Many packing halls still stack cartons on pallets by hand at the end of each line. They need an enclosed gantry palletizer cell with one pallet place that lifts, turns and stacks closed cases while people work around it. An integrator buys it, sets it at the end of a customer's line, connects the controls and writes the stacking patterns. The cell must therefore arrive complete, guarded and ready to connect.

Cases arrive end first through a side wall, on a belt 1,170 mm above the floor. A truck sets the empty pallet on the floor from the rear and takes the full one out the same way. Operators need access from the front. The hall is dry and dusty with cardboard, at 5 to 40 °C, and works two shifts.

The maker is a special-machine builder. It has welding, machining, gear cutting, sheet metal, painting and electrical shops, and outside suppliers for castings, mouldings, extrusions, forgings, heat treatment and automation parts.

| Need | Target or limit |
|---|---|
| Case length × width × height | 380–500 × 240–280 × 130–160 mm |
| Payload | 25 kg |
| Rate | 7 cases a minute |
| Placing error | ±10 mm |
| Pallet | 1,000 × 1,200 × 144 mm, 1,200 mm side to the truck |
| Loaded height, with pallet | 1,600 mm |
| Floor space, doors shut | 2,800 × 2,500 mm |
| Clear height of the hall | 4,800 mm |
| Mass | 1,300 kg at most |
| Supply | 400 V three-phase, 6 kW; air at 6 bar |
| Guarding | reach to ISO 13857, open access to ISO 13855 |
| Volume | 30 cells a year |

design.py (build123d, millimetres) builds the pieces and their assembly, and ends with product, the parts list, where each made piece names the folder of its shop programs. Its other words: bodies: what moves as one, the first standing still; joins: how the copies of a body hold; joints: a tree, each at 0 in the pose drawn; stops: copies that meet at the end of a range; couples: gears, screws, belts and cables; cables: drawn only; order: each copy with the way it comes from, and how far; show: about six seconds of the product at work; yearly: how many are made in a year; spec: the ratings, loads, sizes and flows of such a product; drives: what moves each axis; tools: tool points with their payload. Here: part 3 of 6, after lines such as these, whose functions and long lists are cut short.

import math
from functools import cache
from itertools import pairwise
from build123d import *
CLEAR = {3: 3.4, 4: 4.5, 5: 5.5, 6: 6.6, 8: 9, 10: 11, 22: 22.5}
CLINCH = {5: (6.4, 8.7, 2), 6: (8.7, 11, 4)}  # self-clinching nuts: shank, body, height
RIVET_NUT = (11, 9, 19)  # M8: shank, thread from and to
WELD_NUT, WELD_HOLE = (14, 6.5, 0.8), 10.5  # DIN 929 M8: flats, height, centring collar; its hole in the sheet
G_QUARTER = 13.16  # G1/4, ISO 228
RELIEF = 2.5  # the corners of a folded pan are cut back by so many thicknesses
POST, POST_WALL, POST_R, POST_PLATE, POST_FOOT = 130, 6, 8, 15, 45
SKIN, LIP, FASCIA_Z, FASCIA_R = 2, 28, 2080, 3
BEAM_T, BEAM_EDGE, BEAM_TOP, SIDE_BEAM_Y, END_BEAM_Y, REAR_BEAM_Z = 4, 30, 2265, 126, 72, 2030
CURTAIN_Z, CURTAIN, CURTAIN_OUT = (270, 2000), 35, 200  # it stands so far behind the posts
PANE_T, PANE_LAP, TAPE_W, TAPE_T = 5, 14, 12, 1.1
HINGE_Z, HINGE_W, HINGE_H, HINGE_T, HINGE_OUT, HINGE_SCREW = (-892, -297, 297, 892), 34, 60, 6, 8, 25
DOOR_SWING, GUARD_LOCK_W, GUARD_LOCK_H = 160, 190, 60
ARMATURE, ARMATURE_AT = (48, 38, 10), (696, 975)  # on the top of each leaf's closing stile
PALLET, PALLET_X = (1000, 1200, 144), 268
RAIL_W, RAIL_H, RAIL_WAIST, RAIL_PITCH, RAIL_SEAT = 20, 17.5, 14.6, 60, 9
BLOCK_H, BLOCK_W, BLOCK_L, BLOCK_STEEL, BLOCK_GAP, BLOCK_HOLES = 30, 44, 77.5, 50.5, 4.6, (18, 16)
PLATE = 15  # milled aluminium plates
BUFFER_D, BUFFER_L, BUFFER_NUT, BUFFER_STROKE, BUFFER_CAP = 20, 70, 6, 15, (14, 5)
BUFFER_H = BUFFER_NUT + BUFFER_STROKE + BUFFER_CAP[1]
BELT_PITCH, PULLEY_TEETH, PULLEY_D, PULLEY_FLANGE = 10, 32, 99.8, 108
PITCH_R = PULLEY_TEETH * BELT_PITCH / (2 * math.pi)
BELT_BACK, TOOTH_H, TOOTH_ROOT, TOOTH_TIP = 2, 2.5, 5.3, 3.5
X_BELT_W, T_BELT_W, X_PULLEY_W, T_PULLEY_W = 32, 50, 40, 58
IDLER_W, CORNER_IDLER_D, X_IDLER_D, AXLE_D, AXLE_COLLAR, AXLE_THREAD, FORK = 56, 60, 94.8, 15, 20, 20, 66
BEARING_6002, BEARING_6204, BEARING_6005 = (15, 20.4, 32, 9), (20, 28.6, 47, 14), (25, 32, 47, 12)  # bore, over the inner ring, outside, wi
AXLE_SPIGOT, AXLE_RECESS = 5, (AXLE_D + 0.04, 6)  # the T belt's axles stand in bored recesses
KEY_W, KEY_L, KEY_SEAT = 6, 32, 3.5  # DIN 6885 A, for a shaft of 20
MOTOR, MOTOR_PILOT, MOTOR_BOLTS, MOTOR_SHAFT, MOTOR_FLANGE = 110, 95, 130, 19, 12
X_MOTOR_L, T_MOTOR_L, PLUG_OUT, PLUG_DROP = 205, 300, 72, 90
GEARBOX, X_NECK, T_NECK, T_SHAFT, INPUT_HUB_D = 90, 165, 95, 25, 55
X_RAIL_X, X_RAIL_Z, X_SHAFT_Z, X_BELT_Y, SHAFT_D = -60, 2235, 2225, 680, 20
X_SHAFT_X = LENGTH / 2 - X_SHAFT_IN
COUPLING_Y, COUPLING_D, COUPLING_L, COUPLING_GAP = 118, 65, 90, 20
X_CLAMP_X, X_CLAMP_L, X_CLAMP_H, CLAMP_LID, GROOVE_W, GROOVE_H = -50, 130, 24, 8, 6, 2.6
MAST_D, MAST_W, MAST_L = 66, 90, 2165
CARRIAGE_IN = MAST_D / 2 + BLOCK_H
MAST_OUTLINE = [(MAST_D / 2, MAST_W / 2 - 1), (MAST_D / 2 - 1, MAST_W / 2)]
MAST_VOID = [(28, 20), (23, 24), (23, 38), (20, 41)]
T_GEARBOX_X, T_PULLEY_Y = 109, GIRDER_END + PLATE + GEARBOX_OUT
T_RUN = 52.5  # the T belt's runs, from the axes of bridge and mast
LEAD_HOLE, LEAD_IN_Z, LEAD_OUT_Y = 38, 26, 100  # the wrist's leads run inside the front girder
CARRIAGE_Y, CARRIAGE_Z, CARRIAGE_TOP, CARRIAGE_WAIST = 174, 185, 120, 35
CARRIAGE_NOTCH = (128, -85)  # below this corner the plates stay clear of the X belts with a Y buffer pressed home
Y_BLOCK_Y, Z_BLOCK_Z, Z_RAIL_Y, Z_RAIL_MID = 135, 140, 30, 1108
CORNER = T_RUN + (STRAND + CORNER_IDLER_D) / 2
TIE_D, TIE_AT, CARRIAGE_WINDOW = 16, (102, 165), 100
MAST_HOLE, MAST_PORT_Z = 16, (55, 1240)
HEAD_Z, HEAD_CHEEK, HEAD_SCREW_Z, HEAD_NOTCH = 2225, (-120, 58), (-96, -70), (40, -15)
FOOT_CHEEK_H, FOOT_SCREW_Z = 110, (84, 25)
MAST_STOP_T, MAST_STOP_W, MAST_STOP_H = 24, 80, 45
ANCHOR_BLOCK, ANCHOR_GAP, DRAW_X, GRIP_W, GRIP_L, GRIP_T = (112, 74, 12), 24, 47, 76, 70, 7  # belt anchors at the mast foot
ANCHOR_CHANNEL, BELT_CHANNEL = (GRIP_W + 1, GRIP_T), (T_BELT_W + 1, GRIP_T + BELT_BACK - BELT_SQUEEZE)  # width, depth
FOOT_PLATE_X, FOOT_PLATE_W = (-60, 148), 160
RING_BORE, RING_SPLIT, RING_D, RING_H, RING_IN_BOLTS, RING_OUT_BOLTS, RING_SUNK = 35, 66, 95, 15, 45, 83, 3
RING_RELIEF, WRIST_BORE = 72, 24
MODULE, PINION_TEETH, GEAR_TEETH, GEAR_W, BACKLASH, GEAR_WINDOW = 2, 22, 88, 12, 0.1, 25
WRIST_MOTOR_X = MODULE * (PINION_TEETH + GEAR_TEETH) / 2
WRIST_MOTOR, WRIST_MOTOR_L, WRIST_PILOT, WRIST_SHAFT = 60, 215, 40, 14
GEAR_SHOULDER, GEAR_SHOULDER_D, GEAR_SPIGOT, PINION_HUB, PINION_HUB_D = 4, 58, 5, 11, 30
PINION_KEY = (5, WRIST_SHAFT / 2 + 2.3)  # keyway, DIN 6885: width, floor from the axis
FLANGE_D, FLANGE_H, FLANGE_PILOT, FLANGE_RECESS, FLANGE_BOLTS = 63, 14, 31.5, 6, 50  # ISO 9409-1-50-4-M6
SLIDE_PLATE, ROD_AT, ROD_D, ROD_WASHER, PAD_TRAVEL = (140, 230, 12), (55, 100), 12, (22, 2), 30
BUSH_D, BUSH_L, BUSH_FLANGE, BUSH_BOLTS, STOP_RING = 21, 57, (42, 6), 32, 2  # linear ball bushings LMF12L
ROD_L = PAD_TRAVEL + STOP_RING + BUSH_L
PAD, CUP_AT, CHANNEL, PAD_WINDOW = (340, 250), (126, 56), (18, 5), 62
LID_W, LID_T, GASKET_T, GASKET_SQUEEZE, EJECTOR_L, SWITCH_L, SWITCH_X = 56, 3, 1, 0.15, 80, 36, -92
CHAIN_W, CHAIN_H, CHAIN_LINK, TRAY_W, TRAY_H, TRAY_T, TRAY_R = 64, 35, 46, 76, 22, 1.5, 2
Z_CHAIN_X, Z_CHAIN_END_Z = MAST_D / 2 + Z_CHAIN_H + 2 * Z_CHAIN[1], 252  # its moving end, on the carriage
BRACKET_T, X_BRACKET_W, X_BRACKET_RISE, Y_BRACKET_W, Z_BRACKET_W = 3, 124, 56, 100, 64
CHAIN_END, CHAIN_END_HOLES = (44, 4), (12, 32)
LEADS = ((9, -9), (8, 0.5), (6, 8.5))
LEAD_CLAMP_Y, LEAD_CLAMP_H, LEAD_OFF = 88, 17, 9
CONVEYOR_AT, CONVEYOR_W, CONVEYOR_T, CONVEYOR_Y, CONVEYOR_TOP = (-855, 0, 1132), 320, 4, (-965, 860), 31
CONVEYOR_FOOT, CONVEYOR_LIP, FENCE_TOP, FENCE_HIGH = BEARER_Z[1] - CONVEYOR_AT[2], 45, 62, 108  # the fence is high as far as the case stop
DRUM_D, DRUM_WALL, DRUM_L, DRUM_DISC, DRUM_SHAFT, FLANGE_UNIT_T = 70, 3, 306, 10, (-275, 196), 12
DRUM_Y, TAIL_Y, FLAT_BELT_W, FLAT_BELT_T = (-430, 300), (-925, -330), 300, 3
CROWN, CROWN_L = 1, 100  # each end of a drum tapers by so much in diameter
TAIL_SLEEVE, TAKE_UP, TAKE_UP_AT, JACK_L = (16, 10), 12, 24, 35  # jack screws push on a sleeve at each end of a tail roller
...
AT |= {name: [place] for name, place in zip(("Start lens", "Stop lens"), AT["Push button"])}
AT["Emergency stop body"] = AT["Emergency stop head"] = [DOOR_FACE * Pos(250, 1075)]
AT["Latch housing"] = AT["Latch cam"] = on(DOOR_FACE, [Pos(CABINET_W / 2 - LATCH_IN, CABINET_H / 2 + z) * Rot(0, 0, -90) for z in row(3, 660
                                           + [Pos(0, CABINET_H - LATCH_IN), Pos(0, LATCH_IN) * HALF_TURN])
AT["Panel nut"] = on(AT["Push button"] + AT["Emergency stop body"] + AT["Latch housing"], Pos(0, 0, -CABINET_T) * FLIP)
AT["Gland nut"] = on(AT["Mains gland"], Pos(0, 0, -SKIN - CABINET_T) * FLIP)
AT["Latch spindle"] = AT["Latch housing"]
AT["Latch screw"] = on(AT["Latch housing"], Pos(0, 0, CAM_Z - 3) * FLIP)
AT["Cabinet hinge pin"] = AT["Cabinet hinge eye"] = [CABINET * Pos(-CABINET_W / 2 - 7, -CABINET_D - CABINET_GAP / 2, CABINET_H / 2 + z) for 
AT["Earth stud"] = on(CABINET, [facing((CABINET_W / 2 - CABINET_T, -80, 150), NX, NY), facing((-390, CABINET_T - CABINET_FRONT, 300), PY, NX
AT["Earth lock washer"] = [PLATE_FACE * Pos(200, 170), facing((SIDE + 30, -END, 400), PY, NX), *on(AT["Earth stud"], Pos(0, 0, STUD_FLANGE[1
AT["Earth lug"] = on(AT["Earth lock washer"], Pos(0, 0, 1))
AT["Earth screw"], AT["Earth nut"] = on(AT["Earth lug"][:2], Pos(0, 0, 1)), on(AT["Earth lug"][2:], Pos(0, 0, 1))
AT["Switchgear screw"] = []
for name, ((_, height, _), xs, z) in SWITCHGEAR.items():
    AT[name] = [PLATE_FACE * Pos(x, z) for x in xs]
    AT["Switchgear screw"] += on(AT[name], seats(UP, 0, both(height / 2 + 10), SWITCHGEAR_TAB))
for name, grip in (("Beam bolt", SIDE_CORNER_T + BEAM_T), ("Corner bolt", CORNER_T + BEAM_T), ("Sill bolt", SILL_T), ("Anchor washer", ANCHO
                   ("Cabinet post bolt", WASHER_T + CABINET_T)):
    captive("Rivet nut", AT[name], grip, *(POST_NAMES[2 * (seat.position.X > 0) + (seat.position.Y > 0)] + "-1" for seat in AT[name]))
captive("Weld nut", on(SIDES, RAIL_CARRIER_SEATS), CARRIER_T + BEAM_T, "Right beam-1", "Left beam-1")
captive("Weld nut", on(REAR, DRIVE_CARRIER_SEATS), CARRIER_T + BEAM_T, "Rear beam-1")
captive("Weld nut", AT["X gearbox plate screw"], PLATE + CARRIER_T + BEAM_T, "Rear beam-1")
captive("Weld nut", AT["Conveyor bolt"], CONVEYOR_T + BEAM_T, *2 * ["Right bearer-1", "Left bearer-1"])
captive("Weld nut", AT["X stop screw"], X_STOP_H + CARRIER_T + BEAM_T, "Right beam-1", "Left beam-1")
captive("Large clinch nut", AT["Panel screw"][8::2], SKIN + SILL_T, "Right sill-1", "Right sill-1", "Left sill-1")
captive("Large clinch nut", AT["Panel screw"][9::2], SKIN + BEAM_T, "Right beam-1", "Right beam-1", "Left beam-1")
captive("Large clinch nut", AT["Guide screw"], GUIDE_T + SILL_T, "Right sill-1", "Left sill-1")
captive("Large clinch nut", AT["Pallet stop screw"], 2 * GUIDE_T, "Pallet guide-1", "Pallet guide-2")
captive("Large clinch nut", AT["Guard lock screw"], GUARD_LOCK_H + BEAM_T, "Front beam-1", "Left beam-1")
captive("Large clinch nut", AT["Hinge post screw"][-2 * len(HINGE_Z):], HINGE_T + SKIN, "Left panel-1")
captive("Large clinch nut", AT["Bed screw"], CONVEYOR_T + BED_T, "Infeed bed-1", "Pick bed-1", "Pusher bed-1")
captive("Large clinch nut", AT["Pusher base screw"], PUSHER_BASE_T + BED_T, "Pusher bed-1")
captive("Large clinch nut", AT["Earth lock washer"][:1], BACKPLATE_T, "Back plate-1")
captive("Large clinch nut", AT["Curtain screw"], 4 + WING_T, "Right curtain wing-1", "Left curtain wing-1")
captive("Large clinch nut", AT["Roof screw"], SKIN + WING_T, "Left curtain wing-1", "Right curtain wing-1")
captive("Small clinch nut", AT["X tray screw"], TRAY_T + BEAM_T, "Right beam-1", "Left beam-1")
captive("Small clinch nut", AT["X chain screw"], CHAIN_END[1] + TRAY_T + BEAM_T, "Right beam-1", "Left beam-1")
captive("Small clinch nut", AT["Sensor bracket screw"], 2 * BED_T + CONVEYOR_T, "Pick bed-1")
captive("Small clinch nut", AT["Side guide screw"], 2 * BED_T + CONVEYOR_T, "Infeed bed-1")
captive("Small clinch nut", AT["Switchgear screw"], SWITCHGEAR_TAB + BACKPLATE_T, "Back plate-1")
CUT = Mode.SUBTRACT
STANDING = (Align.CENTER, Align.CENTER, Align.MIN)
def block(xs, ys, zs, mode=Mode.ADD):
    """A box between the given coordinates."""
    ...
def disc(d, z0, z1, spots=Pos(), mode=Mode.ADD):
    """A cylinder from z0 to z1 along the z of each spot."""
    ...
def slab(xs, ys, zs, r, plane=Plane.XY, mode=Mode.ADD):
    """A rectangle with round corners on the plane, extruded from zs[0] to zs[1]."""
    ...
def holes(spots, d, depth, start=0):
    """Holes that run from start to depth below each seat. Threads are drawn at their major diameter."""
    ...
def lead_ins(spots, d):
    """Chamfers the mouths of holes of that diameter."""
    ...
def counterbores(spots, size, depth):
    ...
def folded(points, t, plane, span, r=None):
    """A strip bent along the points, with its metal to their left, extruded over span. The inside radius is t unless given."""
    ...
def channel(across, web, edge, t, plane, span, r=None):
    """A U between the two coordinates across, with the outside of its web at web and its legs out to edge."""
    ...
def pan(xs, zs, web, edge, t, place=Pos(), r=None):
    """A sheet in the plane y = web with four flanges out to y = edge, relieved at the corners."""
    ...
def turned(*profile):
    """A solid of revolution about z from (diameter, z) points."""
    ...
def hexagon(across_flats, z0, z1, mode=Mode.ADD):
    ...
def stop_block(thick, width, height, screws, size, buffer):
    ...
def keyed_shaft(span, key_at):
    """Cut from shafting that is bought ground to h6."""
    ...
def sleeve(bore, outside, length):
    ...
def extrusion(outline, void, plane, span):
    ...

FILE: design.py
def axle_recesses(spots):
    """The screws draw the plates against the spacers; the axles' ends stay off the floors."""
    holes(spots, *AXLE_RECESS)
    lead_ins(spots, AXLE_RECESS[0])


def carriage_plate_shape(name):
    place = AT[name][0]
    side = [(CARRIAGE_TOP, -CARRIAGE_Z), CARRIAGE_NOTCH, (CARRIAGE_Y, -CARRIAGE_WAIST), (CARRIAGE_Y, CARRIAGE_WAIST), (CARRIAGE_TOP, CARRIAGE_Z)]
    with BuildPart() as plate:
        with BuildSketch() as outline:
            Polygon(*side, *((-y, z) for y, z in side[::-1]), align=None)
            fillet(outline.vertices(), 12)
            Circle(CARRIAGE_WINDOW / 2, mode=CUT)
        extrude(amount=PLATE)
        axle_recesses(seats(DOWN, both(CORNER), both(CORNER), 0))
        holes(seen_from(place, "Y block screw", "Z block screw"), CLEAR[5], PLATE)
        holes(seen_from(place, "Carriage screw"), CLEAR[8], PLATE)
        holes(seen_from(place, "Carriage bracket screw"), 6, 16)
        holes(seen_from(place, "Lead clamp screw"), 5, LEAD_CLAMP_H + 11)
    return plate.part


def make_front_carriage_plate():
    return carriage_plate_shape("Front carriage plate")


def make_rear_carriage_plate():
    return carriage_plate_shape("Rear carriage plate")


def make_y_chain_bracket():
    with BuildPart() as bracket:
        folded([(12, BRACKET_T), (-98, BRACKET_T), (-98, -45)], BRACKET_T, Plane.XZ, both(Y_BRACKET_W / 2))
        holes(seen_from(AT["Y chain bracket"][0], "Chain end screw"), CLEAR[5], 8)
        holes(TOP_BRACKET_SEATS, CLEAR[6], BRACKET_T)
    return bracket.part


def make_z_cable_bracket():
    """Its upright carries the moving end of the Z chain; the leads come up to it through the window."""
    out = Z_CHAIN_X + BRACKET_T - CARRIAGE_IN - PLATE / 2
    with BuildPart() as bracket:
        folded([(-9, 0), (out, 0), (out, 115)], BRACKET_T, Plane.XZ, both(Z_BRACKET_W / 2))
        slab((30, out - 13), both(18), (0, BRACKET_T), 4, mode=CUT)
        holes(TOP_BRACKET_SEATS, CLEAR[6], BRACKET_T)
        holes(seats(PX, out, both(18), (60, 95)), 7, BRACKET_T)
        holes(seen_from(AT["Z cable bracket"][0], "Z chain end screw"), CLEAR[5], 8)
    return bracket.part


def make_carriage_tie():
    with BuildPart() as tie:
        disc(TIE_D, *both(CARRIAGE_IN))
        chamfer(tie.edges().filter_by(GeomType.CIRCLE), 0.5)
        holes([turn * Pos(0, 0, CARRIAGE_IN) for turn in (Pos(), FLIP)], 8, AXLE_THREAD)
    return tie.part


def make_mast():
    with BuildPart() as mast:
        extrusion(MAST_OUTLINE, MAST_VOID, Plane.XY, (0, MAST_L))
        holes(seen_from(MAST, "Z rail screw"), 5, 20)
        holes(seen_from(MAST, "Z chain screw"), 5, 12)
        holes(seen_from(MAST, "Mast cheek screw"), 6, PLATE + 11)
        holes(seen_from(MAST, "Mast stop screw"), 6, MAST_STOP_H + PLATE + 11)
        holes(seats(NX, -MAST_D / 2, 0, [Z_RAIL_MID + z for z in row(49, 40)]), MAST_HOLE, 6)
        holes(seats(PX, MAST_D / 2, 0, MAST_PORT_Z), LEAD_HOLE, 6)  # the wrist's leads go in and out
    return mast.part


def head_cheek_shape(notched):
    with BuildPart() as cheek:
        slab(both(MAST_W / 2), HEAD_CHEEK, (0, PLATE), 4)
        if notched:  # the Z chain rolls up into it at the low end of the stroke
            slab(both(HEAD_NOTCH[0] / 2), (HEAD_CHEEK[0] - 20, HEAD_NOTCH[1]), (0, PLATE), 11, mode=CUT)
        axle_recesses(FLIP)
        holes(seats(UP, both(Z_RAIL_Y), HEAD_SCREW_Z, PLATE), CLEAR[6], PLATE)
        holes(Pos(0, 0, PLATE), CLEAR[8], PLATE)
        holes(seen_from(AT["Head cheek"][0], "Head cap screw"), 5, 14)
    return cheek.part


def make_head_cheek():
    return head_cheek_shape(notched=False)


def make_rear_head_cheek():
    return head_cheek_shape(notched=True)


def make_head_cap():
    with BuildPart() as cap:
        channel(both(T_RUN + 9), BRACKET_T, -40, BRACKET_T, Plane.YZ, both(MAST_D / 2 + PLATE))
        slab(both(22), both(18), (0, BRACKET_T), 4, mode=CUT)
        holes(seen_from(AT["Head cap"][0], "Head cap screw"), CLEAR[5], BRACKET_T)
    return cap.part


def make_mast_stop():
    return stop_block(MAST_STOP_T, MAST_STOP_W, MAST_STOP_H, MAST_STOP_SEATS, 6, MAST_BUFFER_SEAT)


def make_foot_cheek():
    with BuildPart() as cheek:
        slab(both(MAST_W / 2), (0, FOOT_CHEEK_H), (0, PLATE), 1)
        holes(seats(UP, both(Z_RAIL_Y), FOOT_SCREW_Z, PLATE), CLEAR[6], PLATE)
        holes(Pos(0, MAST_PORT_Z[0], PLATE), LEAD_HOLE, PLATE)
        holes(seen_from(AT["Foot cheek"][0], "Foot plate screw"), 6, 24)
    return cheek.part


def make_belt_anchor():
    """Clamps one end of the T belt between two lands, on which the grip seats. Two screws beside the belt, in line with its pull, draw it down to tension it"""
    width, height, thick = ANCHOR_BLOCK
    with BuildPart() as anchor:
        slab(both(width / 2), (0, height), (-GRIP_T, BELT_BACK + thick), 2)
        for across, depth in (ANCHOR_CHANNEL, BELT_CHANNEL):
            block(both(across / 2), (0, height), (-GRIP_T, depth - GRIP_T), CUT)
        holes(GRIP_SEATS, CLEAR[5], BELT_BACK + thick)
        holes(DRAW_SEATS, CLEAR[8], height)
    return anchor.part


def make_belt_grip():
    with BuildPart() as grip:
        slab(both(GRIP_W / 2), (0, GRIP_L), (-GRIP_T, 0), 2)
        with BuildSketch():
            with Locations([(0, (k + 0.5) * BELT_PITCH) for k in range(GRIP_L // BELT_PITCH)]):
                SlotCenterToCenter(T_BELT_W - 2, GROOVE_W)
        extrude(amount=-GROOVE_H, mode=CUT)
        holes(GRIP_SEATS, 5, 40)
    return grip.part


# ---------------------------------------------------------------- wrist and gripper

def make_foot_plate():
    with BuildPart() as plate:
        with BuildSketch() as outline:
            near, far, half = *FOOT_PLATE_X, FOOT_PLATE_W / 2
            Polygon((near, -half), (-near, -half), (far, -half / 2), (far, half / 2), (-near, half), (near, half), align=None)
            fillet(outline.vertices(), 10)
        extrude(amount=-PLATE)
        disc(RING_D + 0.04, -PLATE, RING_SUNK - PLATE, mode=CUT)
        lead_ins(Pos(0, 0, -PLATE) * FLIP, RING_D + 0.04)
        disc(RING_RELIEF, -PLATE, RING_SUNK + 1 - PLATE, mode=CUT)
        holes([Pos(), Pos(WRIST_MOTOR_X, 0)], WRIST_PILOT + 0.04, PLATE)
        holes(seen_from(MAST, "Wrist bearing screw"), 4, 30)
        holes(seen_from(MAST, "Wrist motor screw"), CLEAR[5], PLATE)
        holes(seen_from(MAST, "Draw lock nut"), 8, PLATE)
        counterbores(seen_from(MAST, "Foot plate screw"), 6, PLATE)
    return plate.part


def gear_outline(teeth):
    """Involute teeth of 20 degrees, one of them centred on x."""
    pitch, angle = MODULE * teeth / 2, math.radians(20)
    base, root, tip = pitch * math.cos(angle), pitch - 1.25 * MODULE, pitch + MODULE
    start = max(base, root)

    def flank(r, k, side):
        pressure = math.acos(min(base / r, 1))
        half = (math.pi * MODULE / 2 - BACKLASH) / (2 * pitch) + math.tan(angle) - angle - math.tan(pressure) + pressure
        return Vector(r, 0).rotate(Axis.Z, 360 * k / teeth + side * math.degrees(half))

    with BuildSketch() as outline:
        with BuildLine():
            for k in range(teeth):
                for side in both(1):
                    ThreePointArc(*(flank(r, k, side) for r in (start, pitch, tip)))
                    if root < base:
                        Line(flank(root, k, side), flank(base, k, side))
                Line(flank(tip, k, -1), flank(tip, k, 1))
                Line(flank(root, k, 1), flank(root, k + 1, -1))
        make_face()
    return outline.sketch


def make_wrist_gear():
    """Gear and tool flange in one, hollow for the air tube"""
    top = FLANGE_H + GEAR_W + GEAR_SHOULDER
    spigot = RING_BORE - 0.02
    with BuildPart() as gear:
        extrude(Pos(0, 0, FLANGE_H) * gear_outline(GEAR_TEETH), GEAR_W, dir=UP)
        disc(FLANGE_PILOT, 0, top, mode=CUT)
        turned((FLANGE_PILOT + 1, 0), (FLANGE_D - 1, 0), (FLANGE_D, 0.5), (FLANGE_D, FLANGE_H), (GEAR_SHOULDER_D, FLANGE_H + GEAR_W), (GEAR_SHOULDER_D, top),
               (spigot, top), (spigot, top + GEAR_SPIGOT - 0.5), (spigot - 1, top + GEAR_SPIGOT), (WRIST_BORE, top + GEAR_SPIGOT),
               (WRIST_BORE, FLANGE_RECESS), (FLANGE_PILOT, FLANGE_RECESS), (FLANGE_PILOT, 0.5))
        counterbores(GEAR_SEATS, 4, top)
        holes(FLANGE_SEATS, 6, 20)
        holes(facing((FLANGE_BOLTS / 2, 0, 0), DOWN), 6, 10)  # dowel
        holes(circle_seats(UP, 122, 10, top), GEAR_WINDOW, top)
    return gear.part


def make_wrist_pinion():
    with BuildPart() as pinion:
        extrude(gear_outline(PINION_TEETH), GEAR_W, dir=UP)
        disc(PINION_HUB_D, GEAR_W, GEAR_W + PINION_HUB)
        disc(WRIST_SHAFT, 0, GEAR_W + PINION_HUB, mode=CUT)
        block((0, PINION_KEY[1]), both(PINION_KEY[0] / 2), (0, GEAR_W + PINION_HUB), CUT)
        holes(seen_from(AT["Wrist pinion"][0], "Pinion set screw"), 4, 7, -3)
    return pinion.part


def make_centring_ring():
    with BuildPart() as ring:
        disc(FLANGE_PILOT - 0.04, *both(FLANGE_RECESS - 0.1))
        chamfer(ring.edges().filter_by(GeomType.CIRCLE), 0.5)
        disc(WRIST_BORE, *both(FLANGE_RECESS), mode=CUT)
    return ring.part


def make_slide_plate():
    length, width, thick = SLIDE_PLATE
    with BuildPart() as plate:
        slab(both(length / 2), both(width / 2), (-thick, 0), 12)
        holes(Pos(), FLANGE_PILOT, FLANGE_RECESS)
        lead_ins(Pos(), FLANGE_PILOT)
        holes(Pos(), WRIST_BORE + 2, thick)
        holes(Pos(FLANGE_BOLTS / 2, 0), 6.1, thick)  # dowel
        counterbores(FLANGE_SEATS, 6, thick)
        holes(seen_from(WRIST, "Guide rod screw"), CLEAR[6], thick)
        holes(seen_from(WRIST, "Crash sensor screw"), 4, 20)
    return plate.part


def make_guide_rod():
    """Cut from shafting that is bought hardened and ground. The gripper hangs on the washer at its end, and rolls up it in a collision"""
    with BuildPart() as rod:
        disc(ROD_D, 0, ROD_L)
        chamfer(rod.edges().filter_by(GeomType.CIRCLE), 0.5)
        holes([FLIP, Pos(0, 0, ROD_L)], 6, 17)
    return rod.part


def make_vacuum_plate():
    """A ring channel in its top joins the eight cups to the ejector."""
    width, depth = CHANNEL
    with BuildPart() as plate:
        slab(both(PAD[0] / 2), both(PAD[1] / 2), (-PLATE, 0), 12)
        with BuildSketch():
            RectangleRounded(2 * CUP_AT[0] + width, 2 * CUP_AT[1] + width, width / 2)
            Rectangle(2 * CUP_AT[0] - width, 2 * CUP_AT[1] - width, mode=CUT)
        extrude(amount=-depth, mode=CUT)
        holes(Pos(), PAD_WINDOW, PLATE)
        holes([Pos(cup) for cup in CUPS], G_QUARTER, PLATE)
        holes(seen_from(GRIPPER, "Guide bush"), BUSH_D, PLATE)
        lead_ins(seen_from(GRIPPER, "Guide bush"), BUSH_D)
        holes(seen_from(GRIPPER, "Bush screw"), 4, 30)
        holes(seen_from(GRIPPER, "Channel screw", "Ejector screw"), 5, 30)
    return plate.part


def channel_cover(t):
    with BuildPart() as cover:
        with BuildSketch():
            RectangleRounded(2 * CUP_AT[0] + LID_W, 2 * CUP_AT[1] + LID_W, 8)
            RectangleRounded(2 * CUP_AT[0] - LID_W, 2 * CUP_AT[1] - LID_W, 8, mode=CUT)
        extrude(amount=t)
        holes(seen_from(GRIPPER, "Channel screw", "Ejector screw"), CLEAR[5], 12)
        holes(seen_from(GRIPPER, "Ejector", "Vacuum switch"), 9, 12)
    return cover.part


def make_channel_lid():
    return channel_cover(LID_T)


def make_channel_gasket():
    return channel_cover(GASKET_T)

# ---------------------------------------------------------------- conveyor

def conveyor_cheek(points):
    with BuildPart() as cheek:
        folded(points, CONVEYOR_T, Plane.XZ, (-CONVEYOR_Y[1], -CONVEYOR_Y[0]))
        with BuildSketch(Plane.YZ):
            with Locations([(y, 0) for y in DRUM_Y]):
                Circle(SHAFT_D / 2 + 5)
            with Locations([(y, 0) for y in TAIL_Y]):  # the tail rollers slide to tension the belts
                SlotOverall(21, CLEAR[8])
        extrude(amount=CONVEYOR_W / 2, both=True, mode=CUT)
        holes(seen_from(CONVEYOR, "Conveyor bolt"), CLEAR[8], CONVEYOR_T)
        holes(seen_from(CONVEYOR, "Bed screw"), CLEAR[6], CONVEYOR_T)
        holes(seen_from(CONVEYOR, "Drum bearing bolt"), CLEAR[10], CONVEYOR_T)
        holes(seen_from(CONVEYOR, "Gearmotor standoff"), CLEAR[8], CONVEYOR_T)
        holes(seen_from(CONVEYOR, "Sensor bracket screw", "Side guide screw"), CLEAR[5], 10)
        holes(seen_from(CONVEYOR, "Take-up screw"), 5, TAKE_UP + CONVEYOR_T)
        block(both(CONVEYOR_W), (PUSHER_Y - PUSHER_W / 2 - 14, CONVEYOR_Y[1]), (FENCE_TOP, FENCE_HIGH), CUT)  # leads and air tubes cross the fence behind the case stop
    return cheek.part


def make_front_conveyor_cheek():
    x = -CONVEYOR_W / 2
    return conveyor_cheek([(x, CONVEYOR_TOP), (x, CONVEYOR_FOOT), (x + CONVEYOR_LIP, CONVEYOR_FOOT)])


def make_rear_conveyor_cheek():
    """It stands above the belts as the fence that cases are squared against."""
    x = CONVEYOR_W / 2
    return conveyor_cheek([(x - CONVEYOR_LIP, CONVEYOR_FOOT), (x, CONVEYOR_FOOT), (x, FENCE_HIGH)])


def bed_shape(name, span, top):
    with BuildPart() as bed:
        channel(both(CONVEYOR_W / 2 - CONVEYOR_T), top, -15, BED_T, Plane.XZ, both((span[1] - span[0]) / 2))
        holes(seen_from(AT[name][0], "Bed screw", "Pusher base screw"), CLINCH[6][0], 12)
        holes(seen_from(AT[name][0], "Sensor bracket screw", "Side guide screw"), CLINCH[5][0], 12)
    return bed.part


def make_infeed_bed():
    return bed_shape("Infeed bed", BED_Y[0], DRUM_D / 2)


def make_pick_bed():
    return bed_shape("Pick bed", BED_Y[1], DRUM_D / 2)


def make_pusher_bed():
    return bed_shape("Pusher bed", BED_Y[2], CONVEYOR_TOP)


def make_sensor_bracket():
    """Holds three photo-eyes that look across the pick belt, under the pusher's bar."""
    place, shelf = AT["Sensor bracket"][0], CONVEYOR_TOP
    with BuildPart() as bracket:
        folded([(0, 9), (0, shelf), (BED_T - EYE_OUT, shelf), (BED_T - EYE_OUT, FENCE_TOP)], BED_T, Plane.XZ, (-EYE_Y[2] - 50, 12 - EYE_Y[0]))
        holes(seen_from(place, "Sensor bracket screw"), CLEAR[5], BED_T)
        holes(seen_from(place, "Photo-eye screw"), 3, EYE_T + BED_T)
        holes(seen_from(place, "Photo-eye"), 12, BED_T)
    return bracket.part


def make_side_guide():
    with BuildPart() as guide:
        slab(SIDE_GUIDE_Y, SIDE_GUIDE_Z, both(BED_T / 2), 10)
        slab(*SIDE_GUIDE_WINDOW, both(BED_T / 2), 8, mode=CUT)
        holes(seen_from(AT["Side guide"][0], "Side guide screw"), CLEAR[5], BED_T)
    return guide.part


def make_take_up_block():
    """Holds the jack screw that tensions and tracks one side of a belt"""
    with BuildPart() as holder:
        block(both(TAKE_UP / 2), (-34, 7), both(TAKE_UP / 2))
        holes(TAKE_UP_SEATS, CLEAR[5], TAKE_UP)
        holes(JACK_SEAT, 6, TAKE_UP)
    return holder.part


def make_drum_tube():
    """Crowned, so that the belt runs to its middle."""
    side = [(DRUM_D - 2 * DRUM_WALL, DRUM_L / 2), (DRUM_D - CROWN, DRUM_L / 2), (DRUM_D, DRUM_L / 2 - CROWN_L)]
    with BuildPart() as tube:
        turned(*side, *((d, -z) for d, z in side[::-1]))
    return tube.part


def make_drum_disc():
    return sleeve(SHAFT_D + 0.2, DRUM_D - 2 * DRUM_WALL - 0.2, DRUM_DISC)


def make_drum_shaft():
    return keyed_shaft(DRUM_SHAFT, GEARMOTOR_X)


def make_gearmotor_standoff():
    return sleeve(CLEAR[8], STANDOFF_D, STANDOFF_L)


def make_pusher_base():
    with BuildPart() as base:
        slab(PUSHER_BASE_X, both(PUSHER_W / 2), (-PUSHER_BASE_T, 0), 6)
        holes(seen_from(PUSHER, "Pusher base screw"), CLEAR[6], PUSHER_BASE_T)
        holes(seen_from(PUSHER, "Pusher rail screw"), 5, 20)
        holes(seen_from(PUSHER, "Pusher bracket screw"), 6, 14)
    return base.part


def make_pusher_plate():
    place = AT["Pusher plate"][0]
    with BuildPart() as plate:
        slab(PUSHER_PLATE_X, both(PUSHER_W / 2 - 4), (0, PLATE), 6)
        holes(seen_from(place, "Pusher block screw"), CLEAR[5], PLATE)
        holes(seen_from(place, "Pusher bar screw"), 6, 50)
        holes(seats(PX, PUSHER_PLATE_X[1], 0, PLATE / 2), 8, 18)  # the piston rod
    return plate.part


def make_pusher_bar():
    width, height, wall = BAR
    with BuildPart() as bar:
        block(both(width / 2), BAR_Y, both(height / 2))
        block(both(width / 2 - wall), BAR_Y, both(height / 2 - wall), CUT)
        holes(seen_from(AT["Pusher bar"][0], "Pusher bar screw"), CLEAR[6], 40)
        holes(seen_from(AT["Pusher bar"][0], "Bar sleeve"), SLEEVE_D + 0.5, wall)
    return bar.part


def make_pusher_cover():
    with BuildPart() as cover:
        with BuildSketch() as outline:
            Polygon((-25, -215), (25, -215), (25, -98), (160, -98), (160, 35), (-25, 35), align=None)  # the wing stays behind the case stop
            fillet(outline.vertices(), 5)
            with Locations((60, -50)):
                RectangleRounded(44, 44, 4, mode=CUT)
                with GridLocations(90, 70, 2, 2):
                    Circle(3.5, mode=CUT)
        extrude(amount=BED_T)
        holes(seen_from(AT["Pusher cover"][0], "Pusher bar screw"), CLEAR[6], BED_T)
    return cover.part


def make_cylinder_bracket():
    with BuildPart() as bracket:
        folded([(-CONVEYOR_T, 24), (-CONVEYOR_T, -CYLINDER_Z), (40, -CYLINDER_Z)], CONVEYOR_T, Plane.XZ, both(30))
        holes(CYLINDER_SEATS, CLEAR[5], CONVEYOR_T)
        holes(seats(PX, 0, 0, 0), 14, CONVEYOR_T)
        holes(seen_from(AT["Cylinder bracket"][0], "Pusher bracket screw"), CLEAR[6], CONVEYOR_T)
    return bracket.part


def make_case_stop():
    with BuildPart() as stop:
        folded([(0, 66), (0, 0), (50, 0)], CONVEYOR_T, Plane.YZ, both(92))
        holes(seen_from(AT["Case stop"][0], "Pusher bracket screw"), CLEAR[6], CONVEYOR_T)
        holes(seen_from(AT["Case stop"][0], "Photo-eye screw"), 3, EYE_T + CONVEYOR_T)
        holes(seen_from(AT["Case stop"][0], "Photo-eye"), 12, CONVEYOR_T)
    return stop.part


# ---------------------------------------------------------------- cabinet

def wrap(back, front, t, heights):
    """One sheet bent to a web at y = back, two sides, and two lips at y = front."""
    half, lip = CABINET_W / 2, CABINET_W / 2 - CABINET_LIP
    points = [(-lip, front), (-half, front), (-half, back), (half, back), (half, front), (lip, front)]
    folded(points if front > back else points[::-1], t, Plane.XY, heights)


def cut_out(names, width, height):
    for spot in seen_from(CABINET, *names):
        slab(both(width / 2), both(height / 2), (-SKIN, 0), 3, Plane(spot), CUT)


def make_cabinet_shell():
    with BuildPart() as shell:
        wrap(0, -CABINET_D, CABINET_T, (0, CABINET_H))
        cut_out(["Filter fan", "Outlet filter"], FILTER_HOLE, FILTER_HOLE)
        cut_out(["Cable grommet plate"], ENTRY_HOLES * ENTRY_PITCH, 24)
        holes(seen_from(CABINET, "Isolator"), 33, CABINET_T)
        holes(seen_from(CABINET, "Wall screw", "Filter screw"), CLEAR[5], CABINET_T)
        holes(seen_from(CABINET, "Cabinet bolt", "Cabinet post bolt"), CLEAR[8], 6)
    return shell.part


def cabinet_end_shape(name):
    """A pan welded into an end of the shell; its front flange lies flush between the shell's lips."""
    with BuildPart() as end:
        pan(both(CABINET_W / 2 - CABINET_T), (CABINET_T, CABINET_D), 0, CABINET_LIP, CABINET_T, Rot(90, 0, 0))
        for side in both(1):
            block((side * (CABINET_W / 2 - CABINET_LIP), side * CABINET_W / 2), (-CABINET_D, RELIEF * CABINET_T - CABINET_D), (0, CABINET_LIP), CUT)
        holes(seen_from(AT[name][0], "Plinth bolt"), CLEAR[8], 6)
        holes(seen_from(AT[name][0], "Mains gland"), CLEAR[22], 6)
    return end.part


def make_cabinet_floor():
    return cabinet_end_shape("Cabinet floor")


def make_cabinet_roof():
    return cabinet_end_shape("Cabinet roof")


def make_cabinet_door():
    with BuildPart() as door:
        pan(both(CABINET_W / 2), (0, CABINET_H), -CABINET_FRONT, -CABINET_D - CABINET_GAP, CABINET_T)
        cut_out(["Touch panel"], *SCREEN_HOLE)
        holes(seen_from(CABINET, "Touch panel screw"), CLEAR[5], CABINET_T)
        holes(seen_from(CABINET, "Panel nut"), CLEAR[22], CABINET_T)  # IEC 60947-5-1, 22 mm
    return door.part


def door_tube(length):
    """Four of these stiffen the door and carry its seal. They are bedded in adhesive sealant, which closes their joints"""
    with BuildPart() as tube:
        slab(both(DOOR_TUBE / 2), both(DOOR_TUBE / 2), both(length / 2), DOOR_TUBE_R)
        slab(both(DOOR_TUBE / 2 - CABINET_T), both(DOOR_TUBE / 2 - CABINET_T), both(length / 2), DOOR_TUBE_R - CABINET_T, mode=CUT)
    return tube.part


def make_door_frame_upright():
    return door_tube(CABINET_H - 2 * DOOR_TUBE_IN + DOOR_TUBE)


def make_door_frame_rail():
    return door_tube(CABINET_W - 2 * DOOR_TUBE_IN - DOOR_TUBE)


def make_back_plate():
    wall, face = -CABINET_T - BACKPLATE_T, -CABINET_T - BACKPLATE_RISE
    with BuildPart() as plate:
        folded([(-435, wall), (-395, wall), (-395, face), (395, face), (395, wall), (435, wall)], BACKPLATE_T, Plane.XY, BACKPLATE_Z)
        holes(seen_from(CABINET, "Back plate washer"), 10, BACKPLATE_T)
        holes(seen_from(CABINET, "Cabinet washer"), 20, 0, -BACKPLATE_T)  # it comes off over the bolts that carry the cabinet
        holes(on(seen_from(CABINET, "Valve terminal"), VALVE_BLOCK_SEATS), 14, 0, -2 * BACKPLATE_RISE)  # for the valve terminal's screws
        holes(seen_from(CABINET, "Switchgear screw"), CLINCH[5][0], 8)
        holes(seen_from(CABINET, "Earth screw"), CLINCH[6][0], 8)
    return plate.part


def make_plinth():
    with BuildPart() as plinth:
        wrap(-CABINET_D, 0, SKIN, (-PLINTH_H, 0))
        cut_out(["Plinth handle"], *HANDLE_HOLE)
        holes(seen_from(CABINET, "Handle screw", "Air unit screw"), CLEAR[5], SKIN)
        holes(on(seen_from(CABINET, "Air unit"), [Pos(x, 0) for x in AIR_BRACKETS]), 30, SKIN)
        holes(seen_from(CABINET, "Plinth grommet"), LEAD_HOLE, SKIN)
    return plinth.part


def make_plinth_lid():
    with BuildPart() as lid:
        pan(both(CABINET_W / 2 - SKIN), (SKIN, CABINET_D - SKIN), 0, CABINET_LIP, SKIN, Rot(90, 0, 0))
        holes(seen_from(AT["Plinth lid"][0], "Plinth bolt"), CLEAR[8], 6)
        holes(seen_from(AT["Plinth lid"][0], "Mains gland"), CLEAR[22], 6)
    return lid.part


# ---------------------------------------------------------------- bought parts

@cache
def make_screw(standard, d, length):
    """ISO 4762 cap screw, ISO 7380 button screw, ISO 4017 hexagon screw or ISO 4026 set screw."""
    with BuildPart() as screw:
        turned((0, 0), (0, -length), (d - 1.2, -length), (d, 0.6 - length), (d, 0))
        if standard == "ISO4762":
            head, key = {3: (5.5, 2.5), 4: (7, 3), 5: (8.5, 4), 6: (10, 5), 8: (13, 6)}[d]
            turned((0, 0), (head, 0), (head, 0.9 * d), (head - 0.2 * d, d), (0, d))
            hexagon(key, 0.45 * d, d, CUT)
        elif standard == "ISO7380":
            head, key = {5: (9.5, 3), 6: (10.5, 4), 8: (14, 5), 10: (17.5, 6)}[d]
            turned((0, 0), (head, 0), (head, 0.1 * d), (0.8 * head, 0.35 * d), (0.5 * head, 0.55 * d), (0, 0.55 * d))
            hexagon(key, 0.2 * d, d, CUT)
        elif standard == "ISO4017":
            flats, height = {8: (13, 5.3)}[d]
            hexagon(flats, 0, height)
        else:
            hexagon(d / 2, -0.4 * length, 0, CUT)
    return screw.part


@cache
def make_nut(d):
    flats, height = {5: (8, 4.7), 6: (10, 5.2), 8: (13, 6.8), 10: (16, 8.4), 20: (24, BUFFER_NUT), 22: (27, 5)}[d]
    with BuildPart() as nut:
        hexagon(flats, 0, height)
        disc(d, 0, height, mode=CUT)
    return nut.part


def make_rivet_nut():
    """Set flush, with its bulge behind the wall; the rim at its mouth is left off"""
    shank, plain, length = RIVET_NUT
    with BuildPart() as nut:
        turned((CLEAR[8], 0), (shank, 0), (shank, POST_WALL), (shank + 3, POST_WALL), (shank + 3, POST_WALL + 2), (shank, plain), (shank, length),
               (8, length), (8, plain), (CLEAR[8], plain))
    return nut.part


def make_weld_nut():
    flats, height, collar = WELD_NUT
    with BuildPart() as nut:
        hexagon(flats, 0, height)
        disc(WELD_HOLE - 0.1, -collar, 0)
        disc(8, -collar, height, mode=CUT)
    return nut.part


def make_weld_stud(d, length, flange):
    with BuildPart() as stud:
        turned((0, 0), (flange[0], 0), flange, (d, flange[1]), (d, length), (0, length))
    return stud.part


def make_clinch_nut(d):
    shank, body, height = CLINCH[d]
    with BuildPart() as nut:
        turned((d, -0.9), (shank, -0.9), (shank, 0), (body, 0), (body, height), (d, height))
    return nut.part


def make_dowel():
    with BuildPart() as pin:
        disc(6, 0, 16)
        chamfer(pin.edges().filter_by(GeomType.CIRCLE), 0.6)
    return pin.part


def make_key():
    with BuildPart() as key:
        with BuildSketch(Plane.YZ.offset(SHAFT_D / 2 - KEY_SEAT)):
            SlotOverall(KEY_L, KEY_W, rotation=90)
        extrude(amount=KEY_W)
    return key.part


def make_inner_ring(bearing):
    return sleeve(bearing[0], bearing[1], bearing[3])


def make_outer_ring(bearing):
    return sleeve(bearing[1] + 0.1, bearing[2], bearing[3])


def make_buffer():
    """Drawn with its rod out, as one with its body"""
    back, (cap, thick) = BUFFER_NUT - BUFFER_L, BUFFER_CAP
    with BuildPart() as buffer:
        turned((0, back), (BUFFER_D - 2, back), (BUFFER_D, back + 1), (BUFFER_D, BUFFER_NUT), (6, BUFFER_NUT), (6, BUFFER_H - thick),
               (cap, BUFFER_H - thick), (cap, BUFFER_H - 1), (cap - 2, BUFFER_H), (0, BUFFER_H))
        for side in both(1):  # spanner flats
            block((side * 8.5, side * BUFFER_D), both(BUFFER_D), (back, back + 6), CUT)
    return buffer.part


def make_levelling_foot():
    with BuildPart() as foot:
        with BuildSketch():
            Circle(42)
            SlotCenterPoint((40, 0), (80, 0), 36)
            with Locations((80, 0)):
                Circle(7, mode=CUT)
        extrude(amount=5)
        turned((0, 5), (70, 5), (30, 16), (16, 16), (16, 85), (0, 85))
        hexagon(24, 16, 26)
    return foot.part


def make_pane(opening):
    (x0, x1), (z0, z1) = opening
    with BuildPart() as pane:
        slab((x0 - PANE_LAP, x1 + PANE_LAP), (z0 - PANE_LAP, z1 + PANE_LAP), (-SKIN - TAPE_T - PANE_T, -SKIN - TAPE_T), 5, Plane.XZ)
    return pane.part


def make_glazing_tape(opening):
    (x0, x1), (z0, z1) = opening
    with BuildPart() as tape:
        for lap, mode in ((PANE_LAP, Mode.ADD), (PANE_LAP - TAPE_W, CUT)):
            slab((x0 - lap, x1 + lap), (z0 - lap, z1 + lap), (-SKIN - TAPE_T, -SKIN), 5, Plane.XZ, mode)
    return tape.part


def hinge_leaf(side, own, other):
    """The leaves' sloping backs meet when the door is wide open."""
    rise = math.tan(math.radians(90 - DOOR_SWING / 2))
    with BuildSketch() as wing:
        Polygon((3 * side, 0), (HINGE_W * side, 0), (HINGE_W * side, -HINGE_OUT - HINGE_W * rise), (3 * side, -HINGE_OUT - 3 * rise), align=None)
    extrude(wing.sketch, HINGE_H / 2, both=True)
    for span in own:
        disc(15, *span, Pos(0, -HINGE_OUT))
    for span in other:
        disc(15.6, *span, Pos(0, -HINGE_OUT), CUT)


def make_hinge_frame_leaf():
    with BuildPart() as leaf:
        hinge_leaf(-1, [(-HINGE_H / 2, -15), (15, HINGE_H / 2)], [both(15)])
        disc(6, *both(15), Pos(0, -HINGE_OUT))
        counterbores(HINGE_POST_SEATS, 6, HINGE_T)
    return leaf.part


def make_hinge_door_leaf():
    with BuildPart() as leaf:
        hinge_leaf(1, [both(14.9)], [(-HINGE_H / 2, -14.9), (14.9, HINGE_H / 2)])
        disc(6.1, *both(15), Pos(0, -HINGE_OUT), CUT)
        holes(HINGE_DOOR_SEATS, 6, 12)
    return leaf.part


def make_guard_lock():
    """The armatures of both leaves close against it"""
    with BuildPart() as lock:
        slab(both(GUARD_LOCK_W / 2), (LIP + ARMATURE[2], END_BEAM_Y), (-GUARD_LOCK_H, 0), 3)
        holes(GUARD_LOCK_SEATS, CLEAR[6], GUARD_LOCK_H)
    return lock.part


def make_lock_armature():
    width, height, thick = ARMATURE
    with BuildPart() as armature:
        slab(both(width / 2), both(height / 2), (0, thick), 3)
        counterbores(ARMATURE_SEATS, 5, thick)
    return armature.part


def make_light_curtain():
    half = (CURTAIN_Z[1] - CURTAIN_Z[0]) / 2
    with BuildPart() as stick:
        slab(both(CURTAIN / 2), (0, CURTAIN - 12), both(half), 2)
        for z in both(half - 25):
            block((-52, 0), (0, 4), (z - 22, z + 22))
        holes(CURTAIN_SEATS, CLEAR[6], 4)
    return stick.part


def make_light_curtain_window():
    with BuildPart() as front:
        slab(both(CURTAIN / 2 - 1), (CURTAIN - 12, CURTAIN), both((CURTAIN_Z[1] - CURTAIN_Z[0]) / 2), 2)
    return front.part


def make_beacon_base():
    with BuildPart() as base:
        turned((0, -POST_PLATE), (16, -POST_PLATE), (16, 0), (70, 0), (70, 22), (40, 42), (24, 46), (24, 160), (50, 172), (66, 190), (66, 225), (70, 228), (70, 255), (56, 272), (0, 272))
    return base.part


def make_beacon_lens():
    with BuildPart() as lens:
        turned((0, 0), (50, 0), (50, 56), (44, 62), (0, 62))
    return lens.part


def make_pallet():
    """Industrial pallet, EN 13698-2: seven deck boards on three stringers, nine blocks and three skids."""
    length, width, height = PALLET
    board = 22
    with BuildPart() as pallet:
        for x, wide in [(x, 145) for x in both((length - 145) / 2)] + [(x, 120) for x in row(5, 137)]:
            block((x - wide / 2, x + wide / 2), both(width / 2), (height - board, height))
        for y in row(3, (width - 145) / 2):
            for z in (0, height - 2 * board):
                block(both(length / 2), (y - 72.5, y + 72.5), (z, z + board))
        with Locations((0, 0, board)), GridLocations((length - 145) / 2, (width - 145) / 2, 3, 3):
            Box(145, 145, height - 3 * board, align=STANDING)
    return pallet.part


def rail_bar(length, play=0.0, mode=Mode.ADD):
    w, n, h = RAIL_W / 2 + play, RAIL_WAIST / 2 + play, RAIL_H
    side = [(w, -play), (w, h * 0.45), (n, h * 0.58), (n, h * 0.68), (w, h * 0.8), (w, h + play)]
    with BuildSketch(Plane.YZ) as section:
        Polygon(*side, *((-y, z) for y, z in side[::-1]), align=None)
    extrude(section.sketch, length / 2, both=True, mode=mode)


def make_rail(length):
    with BuildPart() as rail:
        rail_bar(length)
        holes(rail_seats(length), 6, RAIL_SEAT)
        disc(9.5, 0, RAIL_H, rail_seats(length), CUT)
    return rail.part


@cache
def make_rail_block():
    with BuildPart() as runner:
        block(both(BLOCK_STEEL / 2), both(BLOCK_W / 2), (BLOCK_GAP, BLOCK_H))
        block(both(BLOCK_L / 2 - 3), both(BLOCK_W / 2 - 0.5), (BLOCK_GAP, BLOCK_H - 1))  # end caps
        block(both(BLOCK_L / 2), both(BLOCK_W / 2 - 2), (BLOCK_GAP, BLOCK_H - 3))  # wipers
        rail_bar(BLOCK_L, 0.05, CUT)
        holes(BLOCK_SEATS, 5, PLATE + 6)
    return runner.part


def make_servo_motor(length):
    """Flange on z = 0; brake and encoder under the end cap, with the angled hybrid plug beside them."""
    with BuildPart() as motor:
        slab(both(MOTOR / 2), both(MOTOR / 2), (0, MOTOR_FLANGE), 8)
        for inset, z0, z1 in ((1, MOTOR_FLANGE, length - 62), (3, length - 62, length - 60), (0, length - 60, length)):
            with BuildSketch(Plane.XY.offset(z0)) as outline:
                Rectangle(MOTOR - 2 * inset, MOTOR - 2 * inset)
                chamfer(outline.vertices(), 29)
            extrude(amount=z1 - z0)
        chamfer(motor.edges().group_by(Axis.Z)[-1], 4)
        disc(MOTOR_PILOT - 0.04, -3, 0)
        slab((-MOTOR / 2 - 32, -MOTOR / 2 + 2), both(14), (length - 48, length - 20), 6)
        disc(24, length - PLUG_DROP, length - 48, Pos(-PLUG_OUT, 0))
        disc(MOTOR_SHAFT + 0.1, -3, length - 30, mode=CUT)
        disc(56, 25, length - 90, mode=CUT)
        holes(MOTOR_SEATS, CLEAR[8], MOTOR_FLANGE)
    return motor.part


def make_servo_rotor(length):
    with BuildPart() as rotor:
        disc(MOTOR_SHAFT, -40, length - 31)
        disc(55, 25.2, length - 90.2)
    return rotor.part


def clamping_slit(seat, size, heights):
    """Slits a hub along x and half across it, for a screw that draws it shut."""
    block((0, GEARBOX), both(1), heights, CUT)
    block((0, GEARBOX), both(GEARBOX), (heights[0], heights[0] + 1.5), CUT)
    counterbores(seat, size, seat.position.Y)
    holes(seat, size, 5 * size)


def make_gearbox(neck, shaft, reach):
    """A bevel cube with its output along x, and a planetary stage under the motor flange."""
    with BuildPart() as case:
        Box(GEARBOX, GEARBOX, GEARBOX)
        chamfer(case.edges(), 3)
        disc(84, GEARBOX / 2, neck - 16)
        slab(both(MOTOR / 2), both(MOTOR / 2), (neck - 16, neck), 8)
        disc(62, *both(GEARBOX / 2 + 4), facing((0, 0, 0), PX))
        disc(MOTOR_PILOT, neck - 4, neck, mode=CUT)
        disc(34.1, 0, neck, mode=CUT)
        disc(60.4, 45.8, 60.2, mode=CUT)
        disc(INPUT_HUB_D + 3, neck - 28, neck, mode=CUT)
        disc(12, 0, MOTOR, Pos(0, 0, neck) * INPUT_SEAT, CUT)  # for the key of the clamping hub
        disc(shaft + 0.1, -GEARBOX, reach, facing((0, 0, 0), PX), CUT)
        disc(56.4, 19.8, 32.2, facing((0, 0, 0), PX), CUT)
        holes(on([Pos(), HALF_TURN], GEARBOX_SEATS), 8, 22)
        holes(on(Pos(0, 0, neck), MOTOR_SEATS), 8, MOTOR_FLANGE + 16)
    return case.part


def make_gearbox_input(neck, shaft):
    with BuildPart() as hub:
        disc(34, shaft / 2 + 1, neck - 8)
        disc(60, 46, 60)
        disc(INPUT_HUB_D, neck - 26, neck - 5)
        disc(MOTOR_SHAFT, neck - 42, neck, mode=CUT)
        clamping_slit(Pos(0, 0, neck) * INPUT_SEAT, 6, (neck - 23, neck))
    return hub.part


def make_x_gearbox_output():
    with BuildPart() as output:
        disc(SHAFT_D, *both(COUPLING_Y - COUPLING_GAP / 2), facing((0, 0, 0), PX))
        disc(56, 20, 32, facing((0, 0, 0), PX))
    return output.part


def make_bridge_gearbox_output():
    with BuildPart() as output:
        disc(T_SHAFT, -T_GEARBOX_X - FORK / 2 - BEARING_6204[3], 39, facing((0, 0, 0), PX))
        disc(30, T_PULLEY_W / 2 - T_GEARBOX_X, -GEARBOX / 2 - 5, facing((0, 0, 0), PX))
        disc(56, 20, 32, facing((0, 0, 0), PX))
        slab((-T_GEARBOX_X - 25, -T_GEARBOX_X + 25), both(4), (0, T_SHAFT / 2 + 3), 3.9)  # key, DIN 6885
    return output.part


def make_pulley(width, bore, key_width, key_top):
    """Flanged T10 pulley; a set screw at the bottom of one gap bears on the key."""
    with BuildPart() as pulley:
        with BuildSketch():
            Circle(PULLEY_D / 2)
            with PolarLocations(PULLEY_D / 2, PULLEY_TEETH):
                Polygon((-2.9, -2), (0.5, -3.6), (0.5, 3.6), (-2.9, 2), align=None, mode=CUT)
        extrude(amount=width / 2 - 2, both=True)
        disc(PULLEY_FLANGE, width / 2 - 2, width / 2, [Pos(), FLIP])
        disc(bore + 0.02, *both(width / 2), mode=CUT)
        block((0, key_top + 0.3), both(key_width / 2 + 0.01), both(width / 2), CUT)
        holes(facing((PULLEY_D / 2, 0, 0), PX), 6, PULLEY_D / 2)
    return pulley.part


def belt_tooth(at):
    """(along the belt, outward from the pitch line) round one tooth."""
    land, tip = -BELT_BACK / 2, -BELT_BACK / 2 - TOOTH_H
    return [(at - TOOTH_ROOT / 2, land), (at - TOOTH_TIP / 2, tip), (at + TOOTH_TIP / 2, tip), (at + TOOTH_ROOT / 2, land)]


def make_x_belt():
    """Round the idler at -x and the pulley at +x; its two ends meet in the clamp, and are drawn joined"""
    quarter = math.pi * PITCH_R / 2

    def point(s, out):
        straight = min(max(s - quarter, 0), 2 * X_SHAFT_X)
        turn = (s - straight) / PITCH_R
        return (X_SHAFT_X - straight + (PITCH_R + out) * math.cos(turn), (PITCH_R + out) * math.sin(turn))

    half = 2 * quarter + 2 * X_SHAFT_X
    upper = [point(s, out) for k in range(int(half // BELT_PITCH) + 1) for s, out in belt_tooth(k * BELT_PITCH) if 0 < s < half]
    with BuildPart() as belt:
        with BuildSketch(Plane.XY.offset(-X_BELT_W / 2)):
            SlotCenterToCenter(2 * X_SHAFT_X, 2 * PITCH_R + BELT_BACK)
            Polygon(*upper, *((x, -y) for x, y in upper[::-1]), align=None, mode=CUT)
        extrude(amount=X_BELT_W)
    return belt.part


def make_t_belt_end():
    length = GRIP_L + 2 * BELT_PITCH
    teeth = [(s, out + BELT_BACK / 2) for k in range(length // BELT_PITCH) for s, out in belt_tooth((k + 0.5) * BELT_PITCH)]
    with BuildPart() as end:
        with BuildSketch(Plane.YZ):
            Polygon((0, BELT_BACK), (0, 0), *teeth, (length, 0), (length, BELT_BACK), align=None)
        extrude(amount=T_BELT_W / 2, both=True)
    return end.part


def jaws(count, z0, z1, mode=Mode.ADD):
    with BuildSketch(Plane.XY.offset(z0)) as claws:
        with PolarLocations(0, count):
            Polygon((15, -3), (COUPLING_D / 2 + 2, -7.6), (COUPLING_D / 2 + 2, 7.6), (15, 3), align=None)
        Circle(COUPLING_D / 2 - 0.2, mode=Mode.INTERSECT)
    extrude(claws.sketch, z1 - z0, mode=mode)


def make_coupling_hub():
    with BuildPart() as hub:
        disc(COUPLING_D, COUPLING_GAP / 2, COUPLING_L / 2)
        jaws(4, 2 - COUPLING_GAP / 2, COUPLING_GAP / 2)
        disc(SHAFT_D, 0, COUPLING_L / 2, mode=CUT)
        clamping_slit(HUB_SEAT, 8, (COUPLING_L / 2 - 24, COUPLING_L / 2))
    return hub.part


def make_coupling_spider():
    with BuildPart() as spider:
        disc(COUPLING_D - 1, *both(COUPLING_GAP / 2))
        disc(22, *both(COUPLING_GAP / 2), mode=CUT)
        jaws(8, *both(COUPLING_GAP / 2), CUT)
    return spider.part


def make_cable_chain(run, radius, upper, width=CHAIN_W, height=CHAIN_H, link=CHAIN_LINK):
    """It is hooked to its moving end and rolls with the axis."""
    middle, side = height / 2, height / 5
    bars = [Pos(x, middle) for x in range(link // 2, run - 50, link)] + [Pos(x, middle + 2 * radius) for x in range(link // 2, upper - 10, link)]
    links = round(math.pi * radius / link) + 1
    bars += [Pos(0, middle + radius) * Rot(0, 0, -(k + 0.5) * 180 / links) * Pos(0, -radius) for k in range(links)]
    with BuildPart() as chain:
        with BuildSketch(Plane.XZ.offset(width / 2 - side), Plane.XZ.offset(-width / 2)):
            with Locations((0, middle + radius)):
                Circle(radius + middle)
                Circle(radius - middle, mode=CUT)
                Rectangle(2 * radius, 4 * radius, align=(Align.MIN, Align.CENTER), mode=CUT)
            Rectangle(run, height, align=Align.MIN)
            with Locations((0, 2 * radius)):
                Rectangle(upper, height, align=Align.MIN)
        extrude(amount=side)
        with BuildSketch(Plane.XZ):
            with Locations(bars), GridLocations(1, round(0.72 * height), 1, 2):
                Rectangle(link // 2 - 3, 3)
        extrude(amount=width / 2 - side, both=True)
        block((run - CHAIN_END[0], run), both(width / 2), (0, CHAIN_END[1]))
        holes(on(Pos(run - CHAIN_END[0], 0), CHAIN_END_SEATS), CLEAR[5], CHAIN_END[1])
    return chain.part


def make_chain_end(width=CHAIN_W, height=CHAIN_H):
    """The moving end of a chain, where its cables are tied down"""
    length, thick = CHAIN_END
    with BuildPart() as end:
        block((0, length), both(width / 2), (0, height))
        fillet(end.edges().filter_by(Axis.Y).group_by(Axis.Z)[-1], height / 2)
        block((0, length), both(width / 2 - height / 5), (thick, height), CUT)
        holes(CHAIN_END_SEATS, CLEAR[5], thick)
    return end.part


def make_lead_grommet():
    with BuildPart() as grommet:
        turned((LEAD_HOLE - 4, -4.5), (LEAD_HOLE + 0.6, -4.5), (LEAD_HOLE + 0.6, 0), (LEAD_HOLE + 4, 0), (LEAD_HOLE + 4, 1.5), (LEAD_HOLE - 4, 1.5))
    return grommet.part


def make_lead_clamp():
    """One on each carriage plate holds the leads clear of the T belt"""
    with BuildPart() as clamp:
        slab(both(25), both(PLATE / 2), (0, LEAD_CLAMP_H), 3)
        for d, lane in LEADS:
            disc(d, *both(PLATE / 2), facing((lane, 0, LEAD_OFF), PY), CUT)
        holes(LEAD_CLAMP_SEATS, CLEAR[5], LEAD_CLAMP_H)
    return clamp.part


def make_wrist_bearing_outer_ring():
    with BuildPart() as ring:
        turned((RING_SPLIT + 0.1, 0), (RING_D, 0), (RING_D, RING_H), (RING_SPLIT + 0.1, RING_H), (RING_SPLIT + 0.1, 10.5), (RING_SPLIT + 6.1, 7.5), (RING_SPLIT + 0.1, 4.5))
        counterbores(RING_OUT_SEATS, 4, RING_H)
    return ring.part


def make_wrist_bearing_inner_ring():
    with BuildPart() as ring:
        turned((RING_BORE, 0), (RING_SPLIT, 0), (RING_SPLIT, 4.5), (RING_SPLIT + 6, 7.5), (RING_SPLIT, 10.5), (RING_SPLIT, RING_H), (RING_BORE, RING_H))
        holes(RING_IN_SEATS, 4, RING_H)
    return ring.part


def make_wrist_motor():
    with BuildPart() as motor:
        turned((0, -3), (WRIST_PILOT, -3), (WRIST_PILOT, 0), (WRIST_MOTOR, 0), (WRIST_MOTOR, 72), (0, 72))
        slab(both(WRIST_MOTOR / 2), both(WRIST_MOTOR / 2), (72, WRIST_MOTOR_L), 8)
        slab(both(11), (-62, -28), (WRIST_MOTOR_L - 34, WRIST_MOTOR_L - 12), 5)
        disc(18, WRIST_MOTOR_L - 60, WRIST_MOTOR_L - 34, Pos(0, -50))
        disc(WRIST_SHAFT + 0.1, -3, 20, mode=CUT)
        disc(40.2, 14.8, 40.2, mode=CUT)
        holes(WRIST_MOTOR_SEATS, 5, PLATE + 12, PLATE)
    return motor.part
